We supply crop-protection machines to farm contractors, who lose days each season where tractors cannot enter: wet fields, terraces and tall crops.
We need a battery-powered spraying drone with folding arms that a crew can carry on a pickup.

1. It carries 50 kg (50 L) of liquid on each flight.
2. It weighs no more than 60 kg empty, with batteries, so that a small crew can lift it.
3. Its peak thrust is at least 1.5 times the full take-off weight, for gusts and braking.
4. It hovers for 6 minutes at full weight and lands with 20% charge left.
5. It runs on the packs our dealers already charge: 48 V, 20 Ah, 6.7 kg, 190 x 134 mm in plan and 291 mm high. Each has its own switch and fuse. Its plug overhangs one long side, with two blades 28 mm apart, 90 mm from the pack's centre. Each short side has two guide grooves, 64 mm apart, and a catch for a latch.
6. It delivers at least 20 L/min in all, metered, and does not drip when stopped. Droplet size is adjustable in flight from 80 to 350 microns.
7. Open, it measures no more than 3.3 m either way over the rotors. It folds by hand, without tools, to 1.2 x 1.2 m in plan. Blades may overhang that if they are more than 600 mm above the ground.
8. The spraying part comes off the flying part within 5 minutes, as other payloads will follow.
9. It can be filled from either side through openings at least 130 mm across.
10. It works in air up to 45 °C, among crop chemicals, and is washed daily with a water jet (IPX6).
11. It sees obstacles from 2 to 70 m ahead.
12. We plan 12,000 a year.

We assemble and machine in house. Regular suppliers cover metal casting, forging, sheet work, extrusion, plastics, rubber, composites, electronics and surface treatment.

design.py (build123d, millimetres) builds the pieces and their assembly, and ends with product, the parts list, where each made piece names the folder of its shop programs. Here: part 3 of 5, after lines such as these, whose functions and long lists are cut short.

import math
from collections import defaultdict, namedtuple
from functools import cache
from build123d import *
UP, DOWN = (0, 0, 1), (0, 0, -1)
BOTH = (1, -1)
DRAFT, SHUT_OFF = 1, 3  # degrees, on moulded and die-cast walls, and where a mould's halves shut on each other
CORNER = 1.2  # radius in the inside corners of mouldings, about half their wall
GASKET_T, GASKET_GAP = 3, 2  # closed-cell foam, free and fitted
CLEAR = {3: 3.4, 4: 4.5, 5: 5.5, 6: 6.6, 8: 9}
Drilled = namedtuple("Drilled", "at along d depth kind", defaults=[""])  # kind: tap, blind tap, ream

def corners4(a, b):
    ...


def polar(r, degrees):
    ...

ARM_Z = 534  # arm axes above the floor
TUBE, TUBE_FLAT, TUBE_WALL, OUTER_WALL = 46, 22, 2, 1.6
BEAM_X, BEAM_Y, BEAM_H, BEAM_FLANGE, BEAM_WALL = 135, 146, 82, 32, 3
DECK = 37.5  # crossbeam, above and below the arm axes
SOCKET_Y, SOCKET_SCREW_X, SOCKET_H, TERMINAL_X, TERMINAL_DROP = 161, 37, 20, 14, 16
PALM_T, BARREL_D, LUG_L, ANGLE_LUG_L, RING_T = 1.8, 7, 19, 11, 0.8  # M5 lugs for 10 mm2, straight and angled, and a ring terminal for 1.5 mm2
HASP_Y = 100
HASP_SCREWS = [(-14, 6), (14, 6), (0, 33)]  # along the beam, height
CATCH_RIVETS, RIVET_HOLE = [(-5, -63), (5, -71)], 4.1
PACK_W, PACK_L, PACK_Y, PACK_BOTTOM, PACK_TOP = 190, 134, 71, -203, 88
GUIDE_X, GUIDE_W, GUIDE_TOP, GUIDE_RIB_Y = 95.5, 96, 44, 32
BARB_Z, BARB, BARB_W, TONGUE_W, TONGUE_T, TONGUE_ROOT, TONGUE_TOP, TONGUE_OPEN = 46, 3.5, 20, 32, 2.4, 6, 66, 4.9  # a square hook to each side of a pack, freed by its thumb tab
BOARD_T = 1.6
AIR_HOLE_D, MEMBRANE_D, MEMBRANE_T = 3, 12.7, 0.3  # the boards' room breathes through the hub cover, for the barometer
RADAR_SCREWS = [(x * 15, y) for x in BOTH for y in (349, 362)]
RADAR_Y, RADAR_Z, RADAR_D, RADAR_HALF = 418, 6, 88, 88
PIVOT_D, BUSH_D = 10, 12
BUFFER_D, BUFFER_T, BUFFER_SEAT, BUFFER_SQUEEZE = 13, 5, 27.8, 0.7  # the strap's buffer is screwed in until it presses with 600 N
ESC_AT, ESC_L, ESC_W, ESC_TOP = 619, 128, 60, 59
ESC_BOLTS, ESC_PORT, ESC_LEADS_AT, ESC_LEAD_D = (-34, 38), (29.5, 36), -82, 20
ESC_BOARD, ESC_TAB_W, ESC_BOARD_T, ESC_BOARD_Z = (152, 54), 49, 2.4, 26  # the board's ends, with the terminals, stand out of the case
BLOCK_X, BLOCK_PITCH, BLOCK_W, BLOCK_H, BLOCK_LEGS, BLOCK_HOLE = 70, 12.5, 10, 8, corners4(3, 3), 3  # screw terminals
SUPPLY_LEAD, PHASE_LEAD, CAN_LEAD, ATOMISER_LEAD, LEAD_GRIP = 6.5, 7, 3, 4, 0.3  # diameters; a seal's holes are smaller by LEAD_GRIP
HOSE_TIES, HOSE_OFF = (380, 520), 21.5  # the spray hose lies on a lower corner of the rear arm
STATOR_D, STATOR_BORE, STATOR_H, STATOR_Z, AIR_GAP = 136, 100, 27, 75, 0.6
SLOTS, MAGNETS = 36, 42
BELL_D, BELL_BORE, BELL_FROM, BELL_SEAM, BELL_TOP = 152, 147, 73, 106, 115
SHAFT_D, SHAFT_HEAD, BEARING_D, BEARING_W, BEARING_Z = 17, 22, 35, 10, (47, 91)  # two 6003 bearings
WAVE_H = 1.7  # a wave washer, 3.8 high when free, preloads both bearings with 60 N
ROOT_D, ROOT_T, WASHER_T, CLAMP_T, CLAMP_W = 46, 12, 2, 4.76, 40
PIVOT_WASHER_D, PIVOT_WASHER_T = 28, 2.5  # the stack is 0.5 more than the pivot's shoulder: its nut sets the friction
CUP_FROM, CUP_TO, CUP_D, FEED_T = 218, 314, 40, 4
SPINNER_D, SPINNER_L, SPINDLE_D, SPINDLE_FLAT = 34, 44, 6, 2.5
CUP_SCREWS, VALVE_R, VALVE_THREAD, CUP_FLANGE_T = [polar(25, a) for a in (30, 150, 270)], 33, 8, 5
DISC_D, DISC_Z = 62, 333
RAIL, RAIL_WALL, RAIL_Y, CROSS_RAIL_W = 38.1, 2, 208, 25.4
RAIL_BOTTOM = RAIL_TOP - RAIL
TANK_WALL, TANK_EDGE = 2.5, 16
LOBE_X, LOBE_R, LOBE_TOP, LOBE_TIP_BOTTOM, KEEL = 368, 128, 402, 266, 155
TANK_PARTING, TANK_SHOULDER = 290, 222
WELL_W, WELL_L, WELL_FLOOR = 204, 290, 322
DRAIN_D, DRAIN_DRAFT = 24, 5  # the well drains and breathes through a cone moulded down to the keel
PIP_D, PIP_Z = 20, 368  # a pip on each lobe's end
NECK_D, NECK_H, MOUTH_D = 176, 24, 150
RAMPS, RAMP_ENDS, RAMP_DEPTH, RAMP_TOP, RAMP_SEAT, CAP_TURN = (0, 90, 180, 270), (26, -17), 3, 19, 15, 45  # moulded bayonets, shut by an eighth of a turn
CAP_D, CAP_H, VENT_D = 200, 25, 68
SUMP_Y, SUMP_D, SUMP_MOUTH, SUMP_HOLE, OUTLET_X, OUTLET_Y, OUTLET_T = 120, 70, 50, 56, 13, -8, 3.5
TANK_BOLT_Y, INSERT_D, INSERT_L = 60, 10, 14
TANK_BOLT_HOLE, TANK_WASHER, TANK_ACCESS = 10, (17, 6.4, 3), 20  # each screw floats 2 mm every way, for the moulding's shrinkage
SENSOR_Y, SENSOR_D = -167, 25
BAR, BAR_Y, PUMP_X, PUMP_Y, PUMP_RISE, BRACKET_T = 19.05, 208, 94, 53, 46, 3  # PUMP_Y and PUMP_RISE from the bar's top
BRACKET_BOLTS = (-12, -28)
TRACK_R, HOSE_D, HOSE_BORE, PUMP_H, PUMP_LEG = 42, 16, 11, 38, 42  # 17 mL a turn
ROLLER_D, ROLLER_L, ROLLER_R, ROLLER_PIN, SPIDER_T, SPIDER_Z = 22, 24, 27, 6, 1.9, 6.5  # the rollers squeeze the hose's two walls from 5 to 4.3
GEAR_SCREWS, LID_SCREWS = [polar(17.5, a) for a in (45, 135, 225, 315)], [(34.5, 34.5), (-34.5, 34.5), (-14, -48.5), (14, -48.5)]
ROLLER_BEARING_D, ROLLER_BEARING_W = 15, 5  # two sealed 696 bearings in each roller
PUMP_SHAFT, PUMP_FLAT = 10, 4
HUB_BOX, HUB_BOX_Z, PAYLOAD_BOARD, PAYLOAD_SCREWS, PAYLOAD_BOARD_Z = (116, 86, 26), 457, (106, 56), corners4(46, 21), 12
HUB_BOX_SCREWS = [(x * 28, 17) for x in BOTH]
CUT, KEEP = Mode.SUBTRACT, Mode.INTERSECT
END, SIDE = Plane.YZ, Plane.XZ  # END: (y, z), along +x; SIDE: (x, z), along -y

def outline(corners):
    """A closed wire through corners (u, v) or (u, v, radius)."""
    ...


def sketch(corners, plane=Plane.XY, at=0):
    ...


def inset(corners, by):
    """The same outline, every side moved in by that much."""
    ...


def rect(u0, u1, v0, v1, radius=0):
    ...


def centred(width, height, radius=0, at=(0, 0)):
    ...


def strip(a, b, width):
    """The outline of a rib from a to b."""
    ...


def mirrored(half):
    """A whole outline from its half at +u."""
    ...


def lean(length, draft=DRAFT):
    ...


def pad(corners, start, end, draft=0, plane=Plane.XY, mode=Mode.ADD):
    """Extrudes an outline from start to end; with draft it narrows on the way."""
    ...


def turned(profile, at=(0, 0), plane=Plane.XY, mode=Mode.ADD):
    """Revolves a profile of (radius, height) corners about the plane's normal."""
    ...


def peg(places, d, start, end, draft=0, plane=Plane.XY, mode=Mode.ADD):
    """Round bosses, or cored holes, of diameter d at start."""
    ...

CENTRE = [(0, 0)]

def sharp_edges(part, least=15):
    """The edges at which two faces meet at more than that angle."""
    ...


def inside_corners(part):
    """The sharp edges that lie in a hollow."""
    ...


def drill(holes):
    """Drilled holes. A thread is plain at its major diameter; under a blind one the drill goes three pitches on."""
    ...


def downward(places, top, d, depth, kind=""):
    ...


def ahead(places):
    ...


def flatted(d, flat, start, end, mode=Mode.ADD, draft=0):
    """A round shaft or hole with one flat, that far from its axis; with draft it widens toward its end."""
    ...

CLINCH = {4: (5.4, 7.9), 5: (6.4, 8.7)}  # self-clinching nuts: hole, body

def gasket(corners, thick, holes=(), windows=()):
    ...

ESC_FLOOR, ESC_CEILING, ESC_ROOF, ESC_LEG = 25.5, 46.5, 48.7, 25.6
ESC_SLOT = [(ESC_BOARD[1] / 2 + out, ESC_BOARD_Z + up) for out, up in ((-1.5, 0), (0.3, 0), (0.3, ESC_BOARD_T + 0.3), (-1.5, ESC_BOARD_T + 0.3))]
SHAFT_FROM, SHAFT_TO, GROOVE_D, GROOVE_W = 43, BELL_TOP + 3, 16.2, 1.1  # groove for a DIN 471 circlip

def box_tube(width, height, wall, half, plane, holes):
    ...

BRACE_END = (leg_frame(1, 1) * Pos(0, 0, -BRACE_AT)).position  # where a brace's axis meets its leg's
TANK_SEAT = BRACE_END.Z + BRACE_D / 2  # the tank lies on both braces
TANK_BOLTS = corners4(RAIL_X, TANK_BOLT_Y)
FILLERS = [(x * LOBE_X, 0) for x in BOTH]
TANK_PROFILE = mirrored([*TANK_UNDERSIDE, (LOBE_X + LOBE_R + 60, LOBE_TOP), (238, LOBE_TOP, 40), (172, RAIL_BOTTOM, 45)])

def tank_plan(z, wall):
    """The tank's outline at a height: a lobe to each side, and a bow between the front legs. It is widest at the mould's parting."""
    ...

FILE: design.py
@cache
def tank_body(wall=0):
    """The tank, filled in; with wall, the room inside it."""
    with BuildPart() as body:
        loft([sketch(tank_plan(z, wall), at=z) for z in (KEEL - 15, TANK_PARTING - 75, TANK_PARTING, TANK_PARTING + 85, RAIL_BOTTOM + 5)])
        pad(inset(TANK_PROFILE, wall), -400, 400, plane=SIDE, mode=KEEP)
        fillet(sharp_edges(body.part), TANK_EDGE - wall)
        pad(inset(centred(WELL_W, WELL_L, 22), -wall), RAIL_BOTTOM + 1, WELL_FLOOR - wall, 1.5, mode=CUT)  # the batteries' well
        fillet([e for e in sharp_edges(body.part) if e.center().Z > LOBE_TOP], 5 - wall)
        fillet(sharp_edges(body.part), 8 + wall)
        for at in TANK_BOLTS:  # pockets for the inserts
            r, low = INSERT_D / 2 + wall, RAIL_BOTTOM - INSERT_L - wall
            turned([(0, low), (r, low, 3.5 + wall), (r, RAIL_BOTTOM + 1), (0, RAIL_BOTTOM + 1)], at, mode=CUT)
        fillet([e for e in sharp_edges(body.part) if e.center().Z > LOBE_TOP], 3 - wall / 2)
        low, high, waist = KEEL + wall, WELL_FLOOR - wall, DRAIN_D / 2 + wall
        mouths = [(waist + lean(z - TANK_PARTING, DRAIN_DRAFT), z, 7 - wall) for z in (low, high)]
        turned([(0, low - 1), (40, low - 1), (40, low), mouths[0], (waist, TANK_PARTING), mouths[1], (40, high), (40, high + 1), (0, high + 1)], mode=CUT)
        for x in BOTH:
            with Locations((x * (tank_plan(PIP_Z, 0)[4][0] + 3 - PIP_D / 2), 0, PIP_Z)):
                Sphere(PIP_D / 2 - wall)
    return body.part


@cache
def make_tank():
    with BuildPart() as tank:
        add(tank_body())
        add(tank_body(TANK_WALL), mode=CUT)
        peg(FILLERS, MOUTH_D, LOBE_TOP - 5, LOBE_TOP + 1, mode=CUT)
        peg([(0, SUMP_Y)], SUMP_HOLE, KEEL - 1, KEEL + 5, mode=CUT)
        peg([(0, SENSOR_Y)], SENSOR_D, RAIL_BOTTOM - 10, RAIL_BOTTOM + 1, mode=CUT)
    return tank.part


SEAL_T, RIM_T = 2, 1.6  # a seal as it is squeezed, and the strainer's rim that lies inside it
CLAW_TOP, CLAW_T, CLAW_ANGLE, DETENT = RAMP_SEAT - NECK_H - SEAL_T, 3, 10, 0.5  # a cap's claws, from its seal
SUMP_DETENT, SUMP_SQUEEZE = 0.15, 0.5  # the sump's O-ring is stiffer than the fillers' foam: its detent is low, and its flanks are flat
SKIRT_END = CLAW_TOP - CLAW_T


def collar(d, mouth, detent):
    """A bayonet neck, hot-plate welded to the tank. Each ramp leads over a detent into a seat, and ends in a stop."""
    r = d / 2 - RAMP_DEPTH
    ramp = [(RAMP_ENDS[0], RAMP_TOP), (RAMP_ENDS[0] - 0.2, RAMP_SEAT + 1.8), *detent, (CLAW_ANGLE + 0.5, RAMP_SEAT),
            (-CLAW_ANGLE - 0.3, RAMP_SEAT), (-CLAW_ANGLE - 0.6, RAMP_SEAT - CLAW_T), (RAMP_ENDS[1] + 0.6, RAMP_SEAT - CLAW_T), (RAMP_ENDS[1], RAMP_TOP)]  # angle, height
    with BuildPart() as neck:
        for angle in RAMPS:
            pad([(polar(d / 2, a)[1], z) for a, z in ramp], d / 4, d, plane=END.rotated((0, 0, angle)))
        turned([(r - 2, 0), (d / 2 - 0.3, 0), (d / 2, RAMP_TOP), (r - 2, RAMP_TOP)], mode=KEEP)
        turned([(r - 3.2, 0), (r - 0.3, 0), (r, RAMP_TOP), (r - 0.1, NECK_H, 0.4), (mouth / 2, NECK_H), (mouth / 2, NECK_H - 3), (r - 3.5, NECK_H - 3, 1)])
    return neck.part


@cache
def make_filler_collar():
    return collar(NECK_D, MOUTH_D, [(18, RAMP_SEAT - DETENT), (12, RAMP_SEAT - DETENT)])


@cache
def make_sump_collar():
    return collar(SUMP_D, SUMP_MOUTH, [(23, RAMP_SEAT + SUMP_SQUEEZE), (13.5, RAMP_SEAT - SUMP_DETENT), (13, RAMP_SEAT - SUMP_DETENT)])


@cache
def claw_windows(d, top):
    """The openings through which the mould forms the claws' faces; they lie outside the seal"""
    r, half, inner = d / 2, polar(d / 2, CLAW_ANGLE)[1] + 0.2, d / 2 - RAMP_DEPTH + 0.2
    with BuildPart() as windows:
        for angle in RAMPS:
            pad(rect(d / 4, d, -half, half), CLAW_TOP, top, -SHUT_OFF, Plane.XY.rotated((0, 0, angle)))
        turned([(inner, CLAW_TOP), (r + 0.6, CLAW_TOP), (r + 0.9, top), (inner - lean(top - CLAW_TOP, SHUT_OFF), top)], mode=KEEP)
    return windows.part


def clawed_skirt(d, start, flare):
    """A cap's skirt, which widens by flare on its way down from start, with the four claws that run under a collar's ramps; z = 0 on the seal."""
    r, half = d / 2, polar(d / 2, CLAW_ANGLE)[1]
    with BuildPart() as skirt:
        for angle in RAMPS:
            pad(rect(d / 4, d, -half, half), CLAW_TOP, SKIRT_END, 2, Plane.XY.rotated((0, 0, angle)))
        turned([(r - RAMP_DEPTH + 0.3, CLAW_TOP), (r + 1, CLAW_TOP), (r + 1, SKIRT_END), (r - RAMP_DEPTH + 1, SKIRT_END)], mode=KEEP)
        turned([(r + 0.25, start), (r + 3.1, start), (r + 3.1 + flare, SKIRT_END), (r + 0.55, SKIRT_END)])
    return skirt.part


CAP_T = 3

@cache
def make_filler_cap():
    """z = 0 on the seal. The inner skirt carries the claws, the outer one the grip."""
    r, top = CAP_D / 2, CAP_T
    with BuildPart() as cap:
        turned([(1.6, 0), (r - 3.4, 0, 1.5), (r - 2.6, top - CAP_H), (r, top - CAP_H), (r - 0.8, top + 1.5, 3), (r - 7, top + 1.5), (r - 8.5, top), (1.6, top)])
        add(clawed_skirt(NECK_D, 0, -0.25))
        add(claw_windows(NECK_D, top), mode=CUT)
        peg([polar(9, 2 * angle) for angle in VENT_ANGLES], 5, 0, top, DRAFT, mode=CUT)  # air holes, between the vent and its valve
        for angle in range(0, 360, 20):  # low grip ribs
            pad(rect(r - 2, r + 0.4, -1.5, 1.5, 0.8), top - CAP_H, 0, 1.2, Plane.XY.rotated((0, 0, angle)))
    return cap.part


VENT_WAY, VENT_ANGLES = mirrored([(1.4, -6), (1.2, 2)]), (0, 60, 120)


@cache
def make_cap_vent():
    """The red breather, z = 0 on the cap."""
    r = VENT_D / 2
    with BuildPart() as vent:
        turned([(r - 2, 0), (r, 0), (r - 0.6, 7, 3), (15, 8, 2), (14, 14, 2), (8, 14, 1), (7, 12, 1), (0, 12), (0, 10), (8.4, 10), (9.4, 12), (12.2, 12), (13.4, 6), (r - 2.4, 5, 1.2)])
        for angle in VENT_ANGLES:  # air ways under the rim
            pad(VENT_WAY, -r - 1, r + 1, plane=SIDE.rotated((0, 0, angle)), mode=CUT)
        peg(CENTRE, 6.6, 10.5, 0, DRAFT)
        peg(CENTRE, 2.3, 0, 9.5, 0.5, mode=CUT)
    return vent.part


def washer(outer, inner, thick):
    with BuildPart() as ring:
        turned(rect(inner / 2, outer / 2, 0, thick))
    return ring.part


OUTLETS = [(x * OUTLET_X, OUTLET_Y) for x in BOTH]
OUTLET_D, SUMP_CAP_TOP = SUMP_D - 2 * RAMP_DEPTH, OUTLET_T + CAP_T


@cache
def make_outlet_plate():  # it carries the hoses, and stands still while the sump cap turns
    r = OUTLET_D / 2
    with BuildPart() as plate:
        peg(CENTRE, OUTLET_D, 0, -OUTLET_T, DRAFT)
        peg(OUTLETS, 12, 0, -OUTLET_T, 0.5, mode=CUT)
        with BuildPart():  # two keys flank one of the collar's ramps
            for angle in RAMP_ENDS:
                y = -polar(SUMP_D / 2, angle)[1] - math.copysign(1.3, angle)
                pad(centred(12, 2.2, at=(r - 2, y)), 0, 8.5, DRAFT)
                pad(centred(12, 2.2, at=(r - 2, y)), 0, -1.8, DRAFT)
            turned([(r - 1, -1.8), (r + 2.6, -1.8), (r + 2.7, 0), (r + 2.5, 8.5), (r + 0.4, 8.5), (r + 0.2, 0), (r - 1, 0)], mode=KEEP)
    return plate.part


@cache
def make_sump_cap():  # a union ring
    r = SUMP_D / 2
    with BuildPart() as cap:
        turned([(26, OUTLET_T), (OUTLET_D / 2 + 0.2, OUTLET_T), (OUTLET_D / 2 + 0.3, OUTLET_T - 1.5), (r + 3.1, OUTLET_T - 1.5), (r + 3, SUMP_CAP_TOP, 1.5), (26, SUMP_CAP_TOP)])
        add(clawed_skirt(SUMP_D, OUTLET_T - 1.5, 0.3))
        add(claw_windows(SUMP_D, SUMP_CAP_TOP), mode=CUT)
        for angle in range(0, 360, 30):
            pad(rect(r + 2, r + 5, -1.3, 1.3, 0.6), SKIRT_END, 0, DRAFT, Plane.XY.rotated((0, 0, angle)))
    return cap.part


BAR_HALF, BAR_WALL = BRACE_END.X + 12, 3.2
BAR_HOLES = downward([(e * x, 0) for e in BOTH for x in (BRACE_END.X, *(PUMP_X + b for b in BRACKET_BOLTS))], BAR / 2, CLEAR[5], BAR + 1)


@cache
def make_pump_bar():
    return box_tube(BAR, BAR, BAR_WALL, BAR_HALF, END, BAR_HOLES)


# A pump's pieces have z along the shaft, outward from the bracket's face, and y up.
BRACKET_SECTION = [(26, 0, 1), (26, -BRACKET_T, 1), (BRACKET_T - PUMP_RISE, -BRACKET_T, 3), (BRACKET_T - PUMP_RISE, -36, 1), (-PUMP_RISE, -36, 1), (-PUMP_RISE, 0, 1)]
BRACKET_HALF = PUMP_Y + 10
BRACKET_HOLES = [*downward(GEAR_SCREWS, 0, CLEAR[4], 4), *downward(CENTRE, 0, 25, 4),
                 *[Drilled((e * PUMP_Y, -PUMP_RISE, z), (0, 1, 0), CLEAR[5], 4) for e in BOTH for z in BRACKET_BOLTS]]


@cache
def make_pump_bracket():
    with BuildPart() as bracket:
        pad(BRACKET_SECTION, -BRACKET_HALF, BRACKET_HALF, plane=END)
        drill(BRACKET_HOLES)
    return bracket.part


TRACK = mirrored([(TRACK_R, -PUMP_LEG, 2), (TRACK_R, TRACK_R, TRACK_R - 0.01)])
HOSE_R, HOSE_Z = TRACK_R - HOSE_D / 2, SPIDER_Z + SPIDER_T + 0.2 + ROLLER_L / 2
ROTOR_STOP = SPIDER_Z - 0.3
PUMP_BODY_HOLES = [Drilled((x * (HOSE_R - 1), -PUMP_LEG - 4, HOSE_Z), (0, 1, 0), HOSE_D - 0.5, 6) for x in BOTH]


@cache
def make_pump_body(raw=False):
    with BuildPart() as body:
        pad(inset(TRACK, -3.7), 0, PUMP_H, 0.6)
        peg(LID_SCREWS, 8.4, 0, PUMP_H, 0.6)
        pad(inset(TRACK, -0.3), PUMP_H, 3, 0.5, mode=CUT)
        fillet(inside_corners(body.part), CORNER)
        peg(LID_SCREWS, 2.8, PUMP_H, PUMP_H - 14, 0.5, mode=CUT)
        peg(LID_SCREWS, 4.2, 0, PUMP_H - 17, 0.6, mode=CUT)
        peg(GEAR_SCREWS, 4.5, 3, 0, mode=CUT)
        peg(CENTRE, 19.5, 3, ROTOR_STOP, DRAFT)  # keeps the rotor off the screws' heads
        peg(CENTRE, 15, ROTOR_STOP, 0, DRAFT, mode=CUT)
        if not raw:
            drill(PUMP_BODY_HOLES)
    return body.part


@cache
def make_pump_lid():
    with BuildPart() as lid:
        pad(inset(TRACK, -3.3), 0, 3, 2)
        peg(LID_SCREWS, 8.6, 0, 3, 2)
        for angle in (0, 60, 120):
            pad(strip(polar(38, angle), polar(-38, angle), 2), 3, 6, 2)
        turned([(6, 0), (8, 0), (7.9, -3), (6.1, -3)])  # keeps the rotor on its shaft
        peg(LID_SCREWS, 3.8, 0, 3, mode=CUT)
    return lid.part


ROLLERS = [polar(ROLLER_R, a) for a in (90, 210, 330)]
SPIDER_OUTLINE = [(*polar(ROLLER_R + 16, a), 8) for a in (90, 210, 330)]
SPIDER_HOLES = downward(ROLLERS, SPIDER_T, ROLLER_PIN - 0.03, 3, "ream")


@cache
def make_pump_spider():
    with BuildPart() as spider:
        pad(SPIDER_OUTLINE, 0, SPIDER_T)
        flatted(PUMP_SHAFT + 0.1, PUMP_FLAT + 0.05, 0, SPIDER_T, CUT)
        drill(SPIDER_HOLES)
    return spider.part


@cache
def make_pump_roller():
    r, seat, half = ROLLER_D / 2, ROLLER_BEARING_D / 2 - 0.04, ROLLER_L / 2
    shoulder = half - ROLLER_BEARING_W
    end = [(r - lean(half, 0.55), half, 0.6), (seat + 0.4, half), (seat, half - 0.4), (seat, shoulder), (seat - 0.8, shoulder)]
    with BuildPart() as roller:
        turned([(r, 0), *end, (seat - 0.9, 0), *[(u, -z, *rest) for u, z, *rest in reversed(end)]])
    return roller.part


PAYLOAD_PLAN = centred(*HUB_BOX[:2], 6)
PAYLOAD_WALL, PORT_Z, SKIRT = 2.4, 15, 5
# Glands and the platform's socket sit in the lower wall, square to its draft.
PORTS = {name: Drilled((x, lean(HUB_BOX[2] - PORT_Z) - HUB_BOX[1] / 2, PORT_Z), (0, *polar(1, DRAFT)), 12.2, 4)
         for name, x in (("left", -39), ("sensor", -13), ("platform", 13), ("right", 39))}


@cache
def make_payload_box(raw=False):
    with BuildPart() as box:
        pad(PAYLOAD_PLAN, HUB_BOX[2], 0, DRAFT)
        pad(inset(PAYLOAD_PLAN, PAYLOAD_WALL), HUB_BOX[2], 2.5, DRAFT, mode=CUT)
        peg(PAYLOAD_SCREWS, 6.8, 2, PAYLOAD_BOARD_Z, DRAFT)
        fillet(inside_corners(box.part), CORNER)
        peg(PAYLOAD_SCREWS, 2.3, PAYLOAD_BOARD_Z, 2, 0.5, mode=CUT)
        peg(HUB_BOX_SCREWS, 4.5, 2.5, 0, mode=CUT)
        if not raw:
            drill(PORTS.values())
    return box.part


PAYLOAD_GASKET_WINDOW = inset(PAYLOAD_PLAN, 4)


@cache
def make_payload_gasket():
    return gasket(PAYLOAD_PLAN, GASKET_T, windows=[PAYLOAD_GASKET_WINDOW])


@cache
def make_payload_lid():
    reach = PAYLOAD_BOARD_Z + BOARD_T - HUB_BOX[2] - GASKET_GAP
    with BuildPart() as lid:
        pad(inset(PAYLOAD_PLAN, -2.5), -SKIRT, 2.5, DRAFT)
        pad(inset(PAYLOAD_PLAN, -0.4), -SKIRT, 0, DRAFT, mode=CUT)
        peg(PAYLOAD_SCREWS, 7.2, 0, reach, DRAFT)
        peg(PAYLOAD_SCREWS, 3.4, 2.5, reach, 0.5, mode=CUT)
    return lid.part


# ---------------------------------------------------------------- bought parts
CAP_HEAD = {3: 5.5, 4: 7, 5: 8.5, 6: 10, 8: 13}
KEY = {3: 2.5, 4: 3, 5: 4, 6: 5, 8: 6}
NUT = {4: (7, 3.2, 5), 5: (8, 4.7, 6.2), 6: (10, 5.2, 7), 8: (13, 6.8, 9.2)}  # ISO 10511: across flats, metal, height
SHOULDER_THREAD = 13


def hexagon(across_flats):
    return [polar(across_flats / math.sqrt(3), a) for a in range(0, 360, 60)]


def shank(d, length):
    return [(0, -length), (0.39 * d, -length), (d / 2, 0.11 * d - length), (d / 2, 0)]


@cache
def make_cap_screw(d, length):
    r = CAP_HEAD[d] / 2
    with BuildPart() as screw:
        turned([*shank(d, length), (r, 0), (r, 0.9 * d), (0.9 * r, d), (0, d)])
        pad(hexagon(KEY[d]), 0.45 * d, d, mode=CUT)
    return screw.part


@cache
def make_button_screw(d, length):
    with BuildPart() as screw:
        turned([*shank(d, length), (0.95 * d, 0), (0.95 * d, 0.08 * d), (0.86 * d, 0.22 * d), (0.42 * d, 0.55 * d), (0, 0.55 * d)])
        pad(hexagon(0.6 * d), 0.22 * d, d, mode=CUT)
    return screw.part


@cache
def make_tapping_screw(d, length):
    with BuildPart() as screw:
        turned([(0, -length), (0.1 * d, -length), (d / 2, 0.8 * d - length), (d / 2, 0), (0.95 * d, 0), (0.95 * d, 0.48 * d), (0.62 * d, 0.83 * d), (0, 0.83 * d)])
        for size in ((d, 0.2 * d), (0.2 * d, d)):
            pad(centred(*size), 0.38 * d, d, mode=CUT)
    return screw.part


@cache
def make_shoulder_screw(d, length):
    with BuildPart() as screw:
        turned([(0, -length - SHOULDER_THREAD), (d / 2 - 1, -length - SHOULDER_THREAD, 0.6), (d / 2 - 1, -length), (d / 2 - 0.02, -length), (d / 2 - 0.02, 0), (8, 0), (8, 7, 0.8), (0, 7)])
        pad(hexagon(5), 2.8, 7, mode=CUT)
    return screw.part


@cache
def make_locknut(d):
    flats, metal, height = NUT[d]
    with BuildPart() as nut:
        pad(hexagon(flats), 0, metal)
        peg(CENTRE, 0.94 * flats, metal, height, 18)
        peg(CENTRE, d, 0, height, mode=CUT)
    return nut.part


@cache
def make_dowel(d, length):
    with BuildPart() as pin:
        turned([(0, 0), (0.4 * d, 0), (d / 2, 0.1 * d), (d / 2, length - 0.1 * d), (0.4 * d, length), (0, length)])
    return pin.part


@cache
def make_spring_pin(d, length):
    r = d / 2
    with BuildPart() as pin:
        turned([(r - 1, 0), (r - 0.5, 0), (r, 1), (r, length - 1), (r - 0.5, length), (r - 1, length)])
        pad(rect(-0.3, 0.3, -d, 0), 0, length, mode=CUT)
    return pin.part


@cache
def make_hexagon_bolt(d, length):
    flats, height = NUT[d][0], 0.66 * d
    with BuildPart() as screw:
        pad(hexagon(flats), 0, height)
        turned([(0, 0), (flats / 2, 0), (0.58 * flats, 0.8), (0.58 * flats, height - 0.8), (flats / 2, height), (0, height)], mode=KEEP)
        turned([*shank(d, length), (0, 0)])
    return screw.part


@cache
def make_clinch_nut(d):
    hole, body = CLINCH[d]
    with BuildPart() as nut:
        turned([(d / 2, -0.9), (hole / 2 + 0.03, -0.9), (hole / 2 + 0.03, 0), (body / 2, 0), (body / 2, 2), (d / 2, 2)])
    return nut.part


@cache
def make_blind_rivet():
    """As set through a catch and a rail's wall."""
    grip = 2 + RAIL_WALL
    with BuildPart() as rivet:
        turned([(1.2, 1.7), (2.7, 1.4), (4.2, 0.6), (4.2, 0), (2, 0), (2, -grip), (2.9, -grip - 0.2, 0.6), (2.9, -grip - 1.8), (2.2, -grip - 4), (1.2, -grip - 4)])
    return rivet.part


@cache
def make_strap_buffer():
    with BuildPart() as buffer:
        turned([(0, 0), (BUFFER_D / 2, 0), (BUFFER_D / 2, BUFFER_T, 0.8), (0, BUFFER_T)])
    return buffer.part


BUFFER_STUD = 7


@cache
def make_buffer_stud():
    with BuildPart() as stud:
        turned([*shank(6, BUFFER_STUD), (0, 0)])
        pad(hexagon(3), -BUFFER_STUD, 3 - BUFFER_STUD, mode=CUT)
    return stud.part


@cache
def make_set_screw(d, length):
    with BuildPart() as screw:
        turned([*shank(d, length), (0, 0)])
        pad(hexagon(d / 2), 0, -0.4 * d, mode=CUT)
    return screw.part


@cache
def make_clinch_stud(d, length):
    with BuildPart() as stud:
        turned([(r, -z) for r, z in shank(d, length)] + [(0, 0)])
    return stud.part


def palm(thick, width, reach):
    """The flat part of a lug for an M5 screw, with its neck along x."""
    peg(CENTRE, 10, 0, thick)
    pad(rect(0, reach, -width / 2, width / 2), 0, thick)
    peg(CENTRE, 5.3, 0, thick, mode=CUT)


def straight_lug(thick, barrel, start, end):
    with BuildPart() as lug:
        palm(thick, barrel - 0.2, start)
        peg([(0, barrel / 2)], barrel - 0.2, start, end, plane=END)
        peg([(0, barrel / 2)], barrel - 2.2, start + 2, end, plane=END, mode=CUT)
    return lug.part


@cache
def make_cable_lug():
    return straight_lug(PALM_T, BARREL_D, 9, LUG_L)


RING_BARREL, RING_L = 4, 14


@cache
def make_ring_terminal():
    return straight_lug(RING_T, RING_BARREL, 6, RING_L)


@cache
def make_angle_lug():
    with BuildPart() as lug:
        palm(PALM_T, BARREL_D - 1, ANGLE_LUG_L)
        peg([(ANGLE_LUG_L, 0)], BARREL_D - 0.2, PALM_T, -BLOCK_H)
        peg([(ANGLE_LUG_L, 0)], BARREL_D - 2.2, 0, -BLOCK_H, mode=CUT)
    return lug.part


@cache
def make_board_terminal():
    with BuildPart() as block:
        pad(centred(BLOCK_W, BLOCK_W, 0.5), 0, BLOCK_H)
        peg(BLOCK_LEGS, BLOCK_HOLE - 0.2, 0, -ESC_BOARD_T)
        peg(CENTRE, 5, 0, BLOCK_H, mode=CUT)
    return block.part


FUSE_L, FUSE_H, FUSE_TAB = 34, 10, 2


@cache
def make_fuse_holder():
    """It hangs by its tab under z = 0; both leads leave its far end."""
    with BuildPart() as holder:
        pad(rect(-4, 8, -4, 4, 2), 0, -FUSE_TAB)
        pad(rect(6, FUSE_L, -7, 7, 2), 0, -FUSE_H)
        peg(CENTRE, 3.2, 0, -FUSE_TAB, mode=CUT)
    return holder.part


@cache
def make_blanking_plug():
    with BuildPart() as plug:
        turned([*shank(ATOMISER_LEAD, 6), (3, 0), (3, 1.5, 0.5), (0, 1.5)])
    return plug.part


@cache
def make_cable_tie():
    """Drawn round the arm and the hose."""
    a, f, corner = TUBE / 2, TUBE_FLAT / 2, HOSE_OFF + 7.1
    bundle = [(corner, -corner, 6), (a, f, 3), (f, a, 3), (-f, a, 3), (-a, f, 3), (-a, -f, 3), (-f, -a, 3)]
    with BuildPart() as tie:
        pad(inset(bundle, -1.3), -2.4, 2.4, plane=END)
        pad(strip((-17, -17), (-21, -21), 8), -4, 4, plane=END)
        pad(bundle, -4, 4, plane=END, mode=CUT)
    return tie.part


@cache
def make_controller_potting():  # a thin bed that leads the bridge's heat, 60 W in a loaded hover, into the case
    with BuildPart() as fill:
        pad(centred(ESC_L, 2 * ESC_SLOT[0][0]), ESC_FLOOR, ESC_BOARD_Z)
    return fill.part


def gland_body(profile, bore):
    """An M12 x 1.5 stub and a hexagon, z = 0 on the wall, with that profile above them."""
    with BuildPart() as body:
        turned([(0, -7), (6, -7), (6, 0), (7.4, 0), (7.4, 5), *profile])
        pad(hexagon(15), 1, 5)
        turned(bore, mode=CUT)
    return body.part


@cache
def make_cable_gland():
    return gland_body([(6.2, 5), (6.2, 8), (7.5, 8), (7.5, 21, 4), (0, 21)], rect(0, 2.6, -7, 21))


PAYLOAD_PLUG_L = 48


@cache
def make_payload_socket():
    return gland_body([(7.4, 13), (0, 13)], rect(0, 6, 5, 13))


@cache
def make_payload_plug():
    with BuildPart() as plug:
        turned([(0, 6), (6, 6), (6, 13), (8, 13), (8, 24), (7, 24), (7, 38), (4.5, PAYLOAD_PLUG_L), (0, PAYLOAD_PLUG_L)])
    return plug.part


@cache
def make_gland_nut():
    with BuildPart() as nut:
        pad(hexagon(18), 0, -5)
        peg(CENTRE, 12, 0, -5, mode=CUT)
    return nut.part


@cache
def make_hinge_bush():
    with BuildPart() as bush:
        turned([(5.02, -11), (5.8, -11), (BUSH_D / 2, -10.4), (BUSH_D / 2, 0), (9, 0), (9, 1), (5.02, 1, 0.9)])
    return bush.part


RACEWAY = [(r, BEARING_W / 2 + z) for z, r in mirrored([(1.4, 10.3), (2.3, 12)])]


@cache
def make_bearing_inner():
    with BuildPart() as ring:
        add(washer(22.8, SHAFT_D, BEARING_W))
        turned(RACEWAY, mode=CUT)
    return ring.part


def outer_ring(d, width, seal_from, seal_to):
    """A ball bearing's outer ring, with its seals between those radii."""
    with BuildPart() as ring:
        turned([(seal_from, 0.3), (seal_to, 0.3), (seal_to, 0), (d / 2, 0), (d / 2, width), (seal_to, width), (seal_to, width - 0.3), (seal_from, width - 0.3)])
    return ring.part


@cache
def make_bearing_outer():
    with BuildPart() as ring:
        add(outer_ring(BEARING_D, BEARING_W, 11.5, 14.8))
        turned(inset(RACEWAY, 0.05))  # the row of balls
    return ring.part


@cache
def make_roller_bearing_inner():
    return washer(8.9, ROLLER_PIN, ROLLER_BEARING_W)


@cache
def make_roller_bearing_outer():
    return outer_ring(ROLLER_BEARING_D, ROLLER_BEARING_W, 4.55, 6.3)


@cache
def make_wave_washer():
    thick = 0.4
    wave = (WAVE_H - thick + 0.1) / 2
    rims = [Edge.make_spline([(*polar(r, a), wave + polar(wave, 3 * a)[0] - 0.05) for a in range(0, 360, 10)], periodic=True) for r in (14.5, 17.3)]
    with BuildPart() as spring:
        extrude(Face.make_surface_from_curves(*rims), amount=thick, dir=UP)
    return spring.part


@cache
def make_circlip():
    with BuildPart() as ring:
        peg([(0, 0.45)], 19.9, 0, 1)
        pad(rect(-5, 5, -11.2, -5, 1), 0, 1)
        peg(CENTRE, GROOVE_D, 0, 1, mode=CUT)
        pad(rect(-1.65, 1.65, -13, 0), 0, 1, mode=CUT)
        peg([(x * 3.3, -9.6) for x in BOTH], 1.7, 0, 1, mode=CUT)
    return ring.part


@cache
def make_blade_washer():
    return washer(40, PIVOT_D + 0.3, WASHER_T)


@cache
def make_pivot_washer():
    return washer(PIVOT_WASHER_D, PIVOT_D + 0.5, PIVOT_WASHER_T)


@cache
def make_tank_washer():
    return washer(*TANK_WASHER)


WINDING_R, WINDING_END = 60, 4


@cache
def make_stator():
    with BuildPart() as stator:
        with BuildSketch():
            Circle(STATOR_D / 2)
            Circle(STATOR_BORE / 2, mode=CUT)
            with PolarLocations(STATOR_D / 2, SLOTS, 180 / SLOTS):
                Rectangle(5, 2, mode=CUT)
        extrude(amount=STATOR_H)
        with BuildSketch(Plane.XY.offset(-WINDING_END)):  # a coil on each tooth
            with PolarLocations(WINDING_R - 0.5, SLOTS):
                Rectangle(11, 8.6)
        extrude(amount=STATOR_H + 2 * WINDING_END)
    return stator.part


@cache
def make_magnet_ring():
    with BuildPart() as ring:
        with BuildSketch():
            Circle(BELL_BORE / 2 - 0.03)
            Circle(STATOR_D / 2 + AIR_GAP, mode=CUT)
            with PolarLocations(STATOR_D / 2 + AIR_GAP, MAGNETS):
                Rectangle(5, 1.4, mode=CUT)
        extrude(amount=STATOR_H)
    return ring.part


PACK_PLAN = centred(PACK_W, PACK_L, 18)
PACK_SEAM = (PACK_TOP - 26, PACK_TOP - 23)  # a groove round the head, in which the bumpers sit
PLUG_Y, PLUG_Z = SOCKET_Y - PACK_Y, DECK + SOCKET_H


@cache
def make_battery():
    """Its plug reaches over the crossbeam at +y."""
    with BuildPart() as pack:
        pad(PACK_PLAN, PACK_BOTTOM, PACK_TOP)
        chamfer(pack.faces().sort_by(Axis.Z)[0].edges(), 4)
        with BuildPart(mode=CUT):
            pad(inset(PACK_PLAN, -1), *PACK_SEAM)
            pad(inset(PACK_PLAN, 2), *PACK_SEAM, mode=CUT)
        for y in BOTH:  # shoulders
            pad(centred(PACK_W + 7, 22, 3, (0, y * 31)), GUIDE_TOP, GUIDE_TOP + 10)
        pad(rect(-34, 34, 50, PLUG_Y + 11, 5), PLUG_Z, PACK_TOP - 4)
        for x in BOTH:
            pad(centred(3, 12, at=(x * TERMINAL_X, PLUG_Y)), PLUG_Z, PLUG_Z - 14)  # blades
            for start, end in ((PACK_BOTTOM, BARB_Z - 10), (BARB_Z, BARB_Z + 12)):  # the hook runs free in a groove, and snaps over a keeper
                pad(centred(2 * BARB, BARB_W + 2, at=(x * PACK_W / 2, 0)), start, end, mode=CUT)
        for at in corners4(PACK_W / 2, GUIDE_RIB_Y):
            pad(centred(8, 4.4, at=at), PACK_BOTTOM, GUIDE_TOP - 2, mode=CUT)
        for x in range(-60, 61, 20):  # cooling flutes
            for y in BOTH:
                pad(centred(8, 4, at=(x, y * PACK_L / 2)), PACK_BOTTOM + 20, 20, mode=CUT)
        pad(centred(120, 56, 10), PACK_TOP, PACK_TOP - 16, 20, mode=CUT)  # room for the fingers
    return pack.part


@cache
def make_battery_grip():
    with BuildPart() as grip:
        for x, y in corners4(PACK_W / 2 - 14, PACK_L / 2 - 12):  # corner bumpers
            pad(centred(31, 27, 12, (x, y)), PACK_TOP - 26, PACK_TOP + 4)
        pad(PACK_PLAN, PACK_SEAM[1], PACK_TOP, mode=CUT)
        pad(inset(PACK_PLAN, 2), *PACK_SEAM, mode=CUT)
        for x in BOTH:
            pad(centred(14, PACK_L - 20, at=(x * 76, 0)), PACK_TOP, PACK_TOP + 4)
        pad(mirrored([(82, PACK_TOP), (66, PACK_TOP + 17, 10)]), -12, 12, plane=SIDE)
        pad(mirrored([(64, PACK_TOP), (56, PACK_TOP + 8, 6)]), -13, 13, plane=SIDE, mode=CUT)
        pad(rect(-70, 70, 44, 62), PACK_TOP, PACK_TOP + 1.5)  # panel with the switch
        peg([(0, 53)], 12, PACK_TOP, PACK_TOP + 3)
    return grip.part


@cache
def make_battery_socket():
    terminals = [(x * TERMINAL_X, 0) for x in BOTH]
    with BuildPart() as socket:
        pad(centred(2 * SOCKET_SCREW_X + 10, 21, 4), 0, 3)
        pad(centred(62, 21, 3), 0, SOCKET_H)
        pad(centred(50, 15, 3), 0, 3 - TERMINAL_DROP)
        peg(terminals, 13, 0, -TERMINAL_DROP)
        peg(terminals, 5, -TERMINAL_DROP, 12 - TERMINAL_DROP, mode=CUT)
        peg([(x * SOCKET_SCREW_X, 0) for x in BOTH], CLEAR[3], 0, 3, mode=CUT)
        for at in terminals:
            pad(centred(3, 12.6, at=at), SOCKET_H, 4, mode=CUT)
    return socket.part


@cache
def make_radar():
    """The barrel holds the imaging radar; the block at its right end the cameras, the light and the terrain radar."""
    axis, r, block = (-RADAR_Y, RADAR_Z), RADAR_D / 2, 30 - RADAR_HALF
    with BuildPart() as radar:
        turned([(0, block), (r, block), (r, RADAR_HALF, 9), (0, RADAR_HALF)], axis, END)
        pad([(-RADAR_Y - r - 1, RADAR_Z - r - 1, 30), (-350, RADAR_Z - r - 1, 12), (-296, 4, 8), (-296, 34, 6), (-380, RADAR_Z + r + 1, 30), (-RADAR_Y - r - 1, RADAR_Z + r + 1, 30)],
            -RADAR_HALF, block, plane=END)
        turned(rect(r - 1, r + 1, block, block + 1.5), axis, END, mode=CUT)  # seam
        peg([(y - RADAR_Y, RADAR_Z + z) for y, z in corners4(27, 27)], 6, -RADAR_HALF, 5 - RADAR_HALF, plane=END, mode=CUT)  # the cover's screws
        for z in range(-24, 25, 8):  # fins
            pad(centred(60 - abs(z), 3, at=(-RADAR_Y, RADAR_Z + z)), -RADAR_HALF, -RADAR_HALF - 4, plane=END)
        for z in BOTH:  # camera and light
            turned([(0, RADAR_Y), (9, RADAR_Y), (9, RADAR_Y + r + 3), (6, RADAR_Y + r + 3), (5, RADAR_Y + r + 1.5), (0, RADAR_Y + r + 3)], (block - 15, RADAR_Z + z * 11), SIDE)
        peg([(block - 15, -RADAR_Y)], 16, RADAR_Z, RADAR_Z - r - 3)  # downward camera
        pad(centred(24, 36, 3, (block - 15, -382)), RADAR_Z, RADAR_Z - r - 3)  # terrain radar
        pad(rect(-20, 20, -400, -342, 3), 14, DECK)
        peg(ahead(RADAR_SCREWS), 4, DECK, DECK - 12, mode=CUT)
    return radar.part


@cache
def make_antenna():
    with BuildPart() as antenna:
        turned([(0, -8), (3.9, -8), (3.9, 0), (11, 0), (11, 90, 3), (0, 90)])
    return antenna.part


STUB_THREAD = 5


@cache
def make_radio_antenna():
    with BuildPart() as antenna:
        turned([*shank(6, STUB_THREAD), (4.5, 0), (4.5, 6), (4, 22, 2), (0, 22)])
    return antenna.part


@cache
def make_work_lamp():
    """It hangs under z = 0 and shines along -y."""
    face = centred(46, 44, 7, (0, -30))
    with BuildPart() as lamp:
        pad(face, -8, 20, plane=SIDE)
        pad(inset(face, 4), 17, 20, plane=SIDE, mode=CUT)
        for x in range(-15, 16, 6):
            pad(centred(2, 36, at=(x, -30)), -8, -18, plane=SIDE)
        peg(CENTRE, 14, 0, -9)
        peg(CENTRE, 5, 0, -10, mode=CUT)
    return lamp.part


@cache
def make_work_lamp_glass():
    with BuildPart() as glass:
        pad(centred(38, 36, 3, (0, -30)), 17, 19.5, plane=SIDE)
    return glass.part


BAIL_Z, BAIL_OUT, BAIL_D, BAIL_HALF = (-14, -52), 7, 4, 19


@cache
def make_hasp():
    with BuildPart() as hasp:
        pad(mirrored([(12, -34, 3), (12, -6), (20, -2, 3), (20, 13, 3), (8, 39, 4)]), 0, 2, plane=END)
        pad([(2, -32), (14, -32, 5), (14, -4, 20), (9, 22, 4), (12, 26), (10, 27), (6, 22), (2, -2)], -8.5, 8.5, plane=SIDE)  # the lever, shut
        peg(HASP_SCREWS, CLEAR[5], 0, 2, plane=END, mode=CUT)
        peg([(BAIL_OUT, BAIL_Z[0])], BAIL_D + 0.1, -9, 9, plane=SIDE, mode=CUT)
    return hasp.part


@cache
def make_hasp_bail():
    path = END.offset(BAIL_OUT) * outline(rect(-BAIL_HALF, BAIL_HALF, *BAIL_Z, 5))
    with BuildPart() as bail:
        with BuildSketch(Plane(path @ 0, z_dir=path % 0)):
            Circle(BAIL_D / 2)
        sweep(path=path)
    return bail.part


@cache
def make_hasp_catch():
    z = BAIL_Z[1] + BAIL_D / 2
    with BuildPart() as catch:
        pad([(0, -78), (2, -78), (2, z, 1), (9, z, 2), (9, z - 6), (11, z - 6), (11, z + 2, 4), (0, z + 2, 3)], -12, 12, plane=SIDE)
        peg(CATCH_RIVETS, RIVET_HOLE, 0, 2, plane=END, mode=CUT)
    return catch.part


@cache
def make_rail_plug():
    with BuildPart() as plug:
        pad(centred(RAIL, RAIL, 2), 0, 3, 20)
        pad(centred(RAIL - 2 * RAIL_WALL, RAIL - 2 * RAIL_WALL, 2), 0, -12)
        pad(centred(RAIL - 8, RAIL - 8, 1), 0, -12, mode=CUT)
    return plug.part


@cache
def make_bar_plug():  # covers the pump bar's sawn end
    bore = BAR - 2 * BAR_WALL
    with BuildPart() as plug:
        pad(centred(BAR, BAR, BAR_WALL), 0, 2, 20)
        pad(centred(bore, bore, 1), 0, -8)
        pad(centred(bore - 4, bore - 4, 1), 0, -8, mode=CUT)
    return plug.part


@cache
def make_star_knob():
    with BuildPart() as knob:
        with BuildSketch(Plane.XY.offset(13)) as star:
            Circle(20)
            with PolarLocations(22.4, 7):
                Circle(6, mode=CUT)
            fillet(star.vertices(), 2.4)
        extrude(amount=13)
        peg(CENTRE, 14, 0, 13)
        peg(CENTRE, 8, 0, 14, mode=CUT)
    return knob.part


SPINDLE_L = DISC_Z - 2 - CUP_TO


@cache
def make_atomiser_motor():
    with BuildPart() as motor:
        turned([(SPINDLE_D / 2 + 0.03, 0), (SPINNER_D / 2, 0), (SPINNER_D / 2, SPINNER_L), (0, SPINNER_L), (0, 30), (SPINDLE_D / 2 + 0.03, 30)])
    return motor.part


def output_shaft(d, flat, inside, length, thread=0):
    with BuildPart() as shaft:
        peg(CENTRE, d, -inside, 5)
        flatted(d, flat, 5, length)
        if thread:
            peg(CENTRE, thread, length, length - 9, mode=CUT)
    return shaft.part


@cache
def make_atomiser_spindle():
    return output_shaft(SPINDLE_D, SPINDLE_FLAT, 29.9, SPINDLE_L, 3)


VALVE_H = 58


@cache
def make_drip_valve():
    with BuildPart() as valve:
        turned([*shank(VALVE_THREAD, CUP_FLANGE_T), (7, 0), (7, 12), (10, 14), (10, 38), (5, 41), (4.5, VALVE_H), (0, VALVE_H)])
        peg([(0, 26)], 20, 0, -19, plane=SIDE)  # diaphragm cap
        peg(CENTRE, 5, -CUP_FLANGE_T, VALVE_H, mode=CUT)
    return valve.part


GEAR_MOTOR_L = 84


@cache
def make_pump_motor():
    with BuildPart() as motor:
        turned([(PUMP_SHAFT / 2 + 0.03, 2), (12.45, 2), (12.45, 0), (22, 0), (22, -34), (27, -36), (27, -GEAR_MOTOR_L, 4), (0, -GEAR_MOTOR_L), (0, -20), (PUMP_SHAFT / 2 + 0.03, -20)])
        peg(GEAR_SCREWS, 4, 0, -9, mode=CUT)
    return motor.part


@cache
def make_pump_shaft():
    return output_shaft(PUMP_SHAFT, PUMP_FLAT, 19.9, BRACKET_T + PUMP_H - 2)


HOSE_END, UNION_FROM, UNION_END = PUMP_LEG + 17, PUMP_LEG + 3.7, PUMP_LEG + 30


@cache
def make_pump_hose():
    """As it lies in the pump, before the rollers squeeze it."""
    with BuildPart() as hose:
        with BuildLine():
            path = FilletPolyline((HOSE_R - 1, -HOSE_END), (HOSE_R - 1, HOSE_R), (1 - HOSE_R, HOSE_R), (1 - HOSE_R, -HOSE_END), radius=HOSE_R - 1.1)
        with BuildSketch(Plane((HOSE_R - 1, -HOSE_END, 0), z_dir=(0, 1, 0))):
            Circle(HOSE_D / 2)
            Circle(HOSE_BORE / 2, mode=CUT)
        sweep(path=path)
    return hose.part


@cache
def make_hose_union():
    """z is the distance below the pump's axis."""
    with BuildPart() as union:
        pad(hexagon(18), UNION_FROM, HOSE_END)
        pad(hexagon(18), HOSE_END + 3, UNION_END)
        peg(CENTRE, 17, UNION_FROM, UNION_END)
        peg(CENTRE, HOSE_D - 0.8, UNION_FROM, HOSE_END, mode=CUT)
        peg(CENTRE, 9, UNION_FROM, UNION_END, mode=CUT)
    return union.part


@cache
def make_hose_clip(d):
    with BuildPart() as clip:
        turned(rect(d / 2, d / 2 + 0.6, -3.5, 3.5))
        pad(rect(d / 2 + 0.2, d / 2 + 3, -2, 2, 0.8), -3.5, 3.5)
    return clip.part


TAIL_DROP, TAIL_L = 16, 24


@cache
def make_hose_tail():
    """An elbow that hangs under z = 0; the hose leaves along +y."""
    bend, end = (0, -TAIL_DROP), -TAIL_DROP - 6
    with BuildPart() as tail:
        turned([(0, 0), (5.95, 0), (5.95, -OUTLET_T), (9, -OUTLET_T), (9, -7), (6, -7), (6, end, 2), (0, end)])
        turned([(0, 0), (5, 0), (5, 6 - TAIL_L), (5.8, 6 - TAIL_L), (4.8, -TAIL_L), (0, -TAIL_L)], bend, SIDE)
        peg(CENTRE, 8.4, 0, end + 1.8, mode=CUT)
        peg([bend], 8, 0, -TAIL_L, plane=SIDE, mode=CUT)
    return tail.part


BREATHER_T = 3


@cache
def make_breather_valve():
    """An umbrella under the cap's air holes: it lets air in, and liquid presses it shut."""
    with BuildPart() as valve:
        turned([(1.45, 0), (4, 0), (4, -1.2), (14, 0.2), (14, -0.4), (4, -2.2), (3.6, -BREATHER_T), (1.45, -BREATHER_T)])
    return valve.part


@cache
def make_vent_membrane():
    with BuildPart() as membrane:
        peg(CENTRE, MEMBRANE_D, 0, MEMBRANE_T)
    return membrane.part


GROMMET_T = 1.2


@cache
def make_grommet(d, length):
    r, bore = d / 2, d / 2 - GROMMET_T
    with BuildPart() as grommet:
        turned([(bore, -length), (r - 0.2, -length), (r + 0.5, 0.7 - length), (r + 0.1, 0.9 - length), (r + 0.1, 0), (r + 1.5, 0), (r + 1.5, GROMMET_T, 0.8), (bore, GROMMET_T, 0.8)])
    return grommet.part


@cache
def make_blind_grommet():
    with BuildPart() as grommet:
        add(make_grommet(ESC_LEAD_D, 3))
        peg(CENTRE, ESC_LEAD_D, 0, GROMMET_T)
    return grommet.part


@cache
def make_tank_insert():
    with BuildPart() as insert:
        turned([(0, -INSERT_L), (INSERT_D / 2, -INSERT_L, 3.5), (INSERT_D / 2, 0), (3, 0), (3, 2 - INSERT_L), (0, 2 - INSERT_L)])
    return insert.part


FILLER_SEAL, SUMP_SEAL = (169, 158), (58, 2.5)  # outside and bore; the O-ring's bore and cord


@cache
def make_filler_seal():
    return washer(*FILLER_SEAL, GASKET_T)


@cache
def make_sump_seal():
    with BuildPart() as ring:
        Torus(sum(SUMP_SEAL) / 2, SUMP_SEAL[1] / 2)
    return ring.part

@cache
def make_fill_strainer():
    """A mesh basket, hung on the collar by its rim."""
    r = MOUTH_D / 2 - 0.3
    with BuildPart() as basket:
        turned([(0, -90), (r - 14, -90), (r, -4), (r, 0), (FILLER_SEAL[1] / 2, 0), (FILLER_SEAL[1] / 2, RIM_T), (r - 1, RIM_T), (r - 1, -4), (r - 14.8, -89), (0, -89)])
        for angle in range(0, 180, 30):  # windows for the mesh
            pad(rect(-11, 11, -82, -14), -r - 1, r + 1, plane=SIDE.rotated((0, 0, angle)), mode=CUT)
    return basket.part


@cache
def make_outlet_filter():
    r = SUMP_MOUTH / 2 + 0.05  # it is pushed into the collar, and stays there when the cap is off
    with BuildPart() as dome:
        turned([(r - 1, -RIM_T), (SUMP_SEAL[0] / 2, -RIM_T), (SUMP_SEAL[0] / 2, 0), (r, 0), (r, 4), (r - 3, 40), (0, 40), (0, 39), (r - 3.9, 39), (r - 1, 0)])
        for angle in range(0, 180, 30):  # windows for the mesh
            pad(rect(-2.5, 2.5, 5, 35), -r - 1, r + 1, plane=SIDE.rotated((0, 0, angle)), mode=CUT)
    return dome.part


@cache
def make_level_sensor():
    r, long = SENSOR_D / 2 - 0.8 * GROMMET_T, 280  # its plug squeezes the grommet by a fifth
    with BuildPart() as sensor:
        turned([(0, -long), (5, -long), (5, 10 - long), (9, 10 - long, 3), (9, 40 - long, 3), (5, 40 - long), (5, -10), (r, -10, 2), (r, 0), (15, 0), (15, 14, 3), (0, 14)])
    return sensor.part


# ---------------------------------------------------------------- putting it together
# Each copy is entered once: its place, the body that it moves with, and its step of the assembly.
PLACES, BODIES, STEPS = defaultdict(list), defaultdict(list, frame=[]), [[]]
JOINS, JOINTS, LIMBS, STOPS, BENDS, DRIVES, CABLES = [], [], [], [], [], [], []
HERE, HEADING = Location(), Rot(0, 0, 90)
PLUS_X, MINUS_X, PLUS_Y, MINUS_Y = (1, 0, 0), (-1, 0, 0), (0, 1, 0), (0, -1, 0)
PLATFORM = Pos(0, 0, ARM_Z)
HALF_TURNS = (HERE, Rot(0, 0, 180))


def point(frame, at=(0, 0, 0)):
    return [round(v, 3) for v in (HEADING * frame * Pos(*at)).position]


def heading(frame, way):
    return [round(v, 6) for v in (HEADING * frame * Pos(*way)).position - (HEADING * frame).position]


def facing(at, way):
    """A place whose z points that way."""
    return Location(Plane(at, z_dir=way))


def copy(piece, place, body="frame"):
    PLACES[piece].append(HEADING * place)
    name = f"{piece}-{len(PLACES[piece])}"
    BODIES[body].append(name)
    return name


def step(names, frame, way, travel):
    STEPS[-1].append({"put": list(names), "from": heading(frame, way), "travel": travel})


def put(piece, place, way=UP, travel=60, body="frame"):
    """One copy, which comes from that way of its own frame."""
    name = copy(piece, place, body)
    step([name], place, way, travel)
    return name


def fasten(piece, frame, spots, way, body="frame"):
    """Screws or nuts that bear on those spots and come from that way."""
    names = [copy(piece, frame * facing(at, way), body) for at in spots]
    length = float(piece.rpartition("x")[2]) if "x" in piece else 12
    step(names, frame, way, length + SHOULDER_THREAD * piece.startswith("Shoulder") + 2)
    return names


def bolt(piece, frame, spots, way, half, body="frame"):
    """Screws through a stack that reaches half to each side of the spots, with their locknuts."""
    reach = Vector(way) * half
    names = fasten(piece, frame, [Vector(at) + reach for at in spots], way, body)
    size = "8" if piece.startswith("Shoulder") else piece.rpartition("M")[2][0]
    fasten(f"Locknut M{size}", frame, [Vector(at) - reach for at in spots], -Vector(way), body)
    return names


def at_height(places, z):
    return [(x, y, z) for x, y in places]


def begin_group():
    STEPS.append([])


def end_group(name, frame, way, travel):
    steps = STEPS.pop()
    STEPS[-1].append({"group": name, "steps": steps})
    step(["@" + name], frame, way, travel)


def turn_first(frame, at, axis, angle):
    """What the last step puts leaves its place by that turn."""
    STEPS[-1][-1]["turn"] = {"at": point(frame, at), "axis": heading(frame, axis), "angle": angle}


def hinge(name, on, frame, at, axis, **words):
    JOINTS.append({"name": name, "type": "hinge", "on": on, "moves": name, "at": point(frame, at), "axis": heading(frame, axis), **words})


def stop(joint, at, a, b):
    STOPS.append({"joint": joint, "at": at, "between": [a, b]})


def last(piece):
    return f"{piece}-{len(PLACES[piece])}"


BAR_TOP = TANK_SEAT + BAR
PUMPS = {x: Location(Plane((x * PUMP_X, BAR_Y + PUMP_Y, BAR_TOP + PUMP_RISE), x_dir=(0, x, 0), z_dir=(x, 0, 0))) for x in BOTH}
PAYLOAD_HUB = Location(Plane((0, RAIL_Y, HUB_BOX_Z), x_dir=MINUS_X, z_dir=PLUS_Y))
SUMP = Pos(0, SUMP_Y, KEEL - NECK_H - SEAL_T)
HASPS = [PLATFORM * turn * Pos(BEAM_X, y * HASP_Y, 0) for turn in HALF_TURNS for y in BOTH]
SIDES = {1: "left", -1: "right"}


def port(name):
    """On the payload box's outer face, z outward."""
    return PAYLOAD_HUB * Location(Plane(PORTS[name].at, x_dir=PLUS_X, z_dir=-Vector(PORTS[name].along)))


def build_roller(place, name, rotor, pin):
    begin_group()
    roller = put("Pump roller", place, body=name)
    for way in (UP, DOWN):
        seat = place * facing(Vector(way) * (ROLLER_L / 2 - ROLLER_BEARING_W), way)
        outer, inner = copy("Roller bearing outer", seat, name), copy("Roller bearing inner", seat, rotor)
        step([outer, inner], seat, UP, 8)
        JOINS.extend([[outer, roller, "press"], [inner, pin, "press"]])
    end_group(name, place, UP, 30)
    hinge(name, rotor, place, (0, 0, 0), UP)


def build_pump(x):
    frame, name = PUMPS[x], f"{SIDES[x]} pump"
    begin_group()
    put("Pump bracket", frame)
    unit = [copy("Pump motor", frame * Pos(0, 0, -BRACKET_T)), copy("Pump shaft", frame * Pos(0, 0, -BRACKET_T), name)]
    step(unit, frame, DOWN, 60)
    housing = put("Pump body", frame)
    fasten("Button screw M4x12", frame, at_height(GEAR_SCREWS, 3), UP)
    begin_group()
    spiders, pins = [put("Pump spider", frame * Pos(0, 0, SPIDER_Z), body=name)], []
    for k, (u, v) in enumerate(ROLLERS, 1):
        pins.append(put("Dowel 6x28", frame * Pos(u, v, SPIDER_Z + 0.1), body=name))
        build_roller(frame * Pos(u, v, HOSE_Z), f"{name} roller {k}", name, pins[-1])
    spiders.append(put("Pump spider", frame * Pos(0, 0, 2 * HOSE_Z - SPIDER_Z - SPIDER_T), body=name))
    JOINS.extend([pin, spider, "press"] for pin in pins for spider in spiders)
    end_group(f"{name} rotor", frame, UP, 50)
    STEPS[-1].append({"put": [copy("Pump hose", frame * Pos(0, 0, HOSE_Z))], "in_place": "threaded"})
    JOINS.append([last("Pump hose"), housing, "press"])
    for e in BOTH:  # the unions also keep the rollers from drawing the hose in
        JOINS.append([put("Hose union", frame * facing((e * (HOSE_R - 1), 0, HOSE_Z), MINUS_Y), travel=16), last("Pump hose"), "clamp"])
    put("Pump lid", frame * Pos(0, 0, PUMP_H))
    fasten("Tapping screw 3.5x13", frame, at_height(LID_SCREWS, PUMP_H + 3), UP)
    end_group(name, HERE, PLUS_Y, 140)
    bolt("Cap screw M5x30", frame, [(-x * PUMP_Y, (BRACKET_T - BAR) / 2 - PUMP_RISE, z) for z in BRACKET_BOLTS], MINUS_Y, (BAR + BRACKET_T) / 2)
    hinge(name, "frame", frame, (0, 0, HOSE_Z), (0, 0, -x))
    DRIVES.append({"joint": name, "by": unit, "rated": 2, "peak": 4, "speed": 3900})


def build_sump(neck):
    JOINS.append([put("Outlet filter", SUMP * Pos(0, 0, SEAL_T), DOWN), neck, "press"])
    put("Sump seal", SUMP * Pos(0, 0, SEAL_T / 2), DOWN)
    plate = put("Outlet plate", SUMP, DOWN)
    for x, y in OUTLETS:
        JOINS.append([put("Hose tail", SUMP * Pos(x, y, 0), DOWN), plate, "weld"])
    cap = put("Sump cap", SUMP * Rot(180, 0, 0))
    turn_first(SUMP, (0, 0, 0), DOWN, CAP_TURN)
    JOINS.append([cap, neck, "snap"])
    for x, y in OUTLETS:
        put("Hose clip 14", SUMP * Pos(x, y + TAIL_L - 10, -TAIL_DROP) * Rot(-90, 0, 90), travel=16)


def build_filler(tank, at):
    place = Pos(*at, LOBE_TOP + NECK_H)
    neck = put("Filler collar", Pos(*at, LOBE_TOP))
    put("Fill strainer", place, travel=100)
    put("Filler seal", place)
    begin_group()
    cap = put("Filler cap", place * Pos(0, 0, SEAL_T))
    put("Cap vent", place * Pos(0, 0, SEAL_T + CAP_T))
    put("Breather valve", place * Pos(0, 0, SEAL_T), DOWN)
    fasten("Tapping screw 2.9x13", place, [(0, 0, SEAL_T - BREATHER_T)], DOWN)
    end_group(cap.lower(), place, UP, 60)
    turn_first(place, (0, 0, 0), UP, CAP_TURN)
    JOINS.extend([[neck, tank, "weld"], [cap, neck, "snap"]])
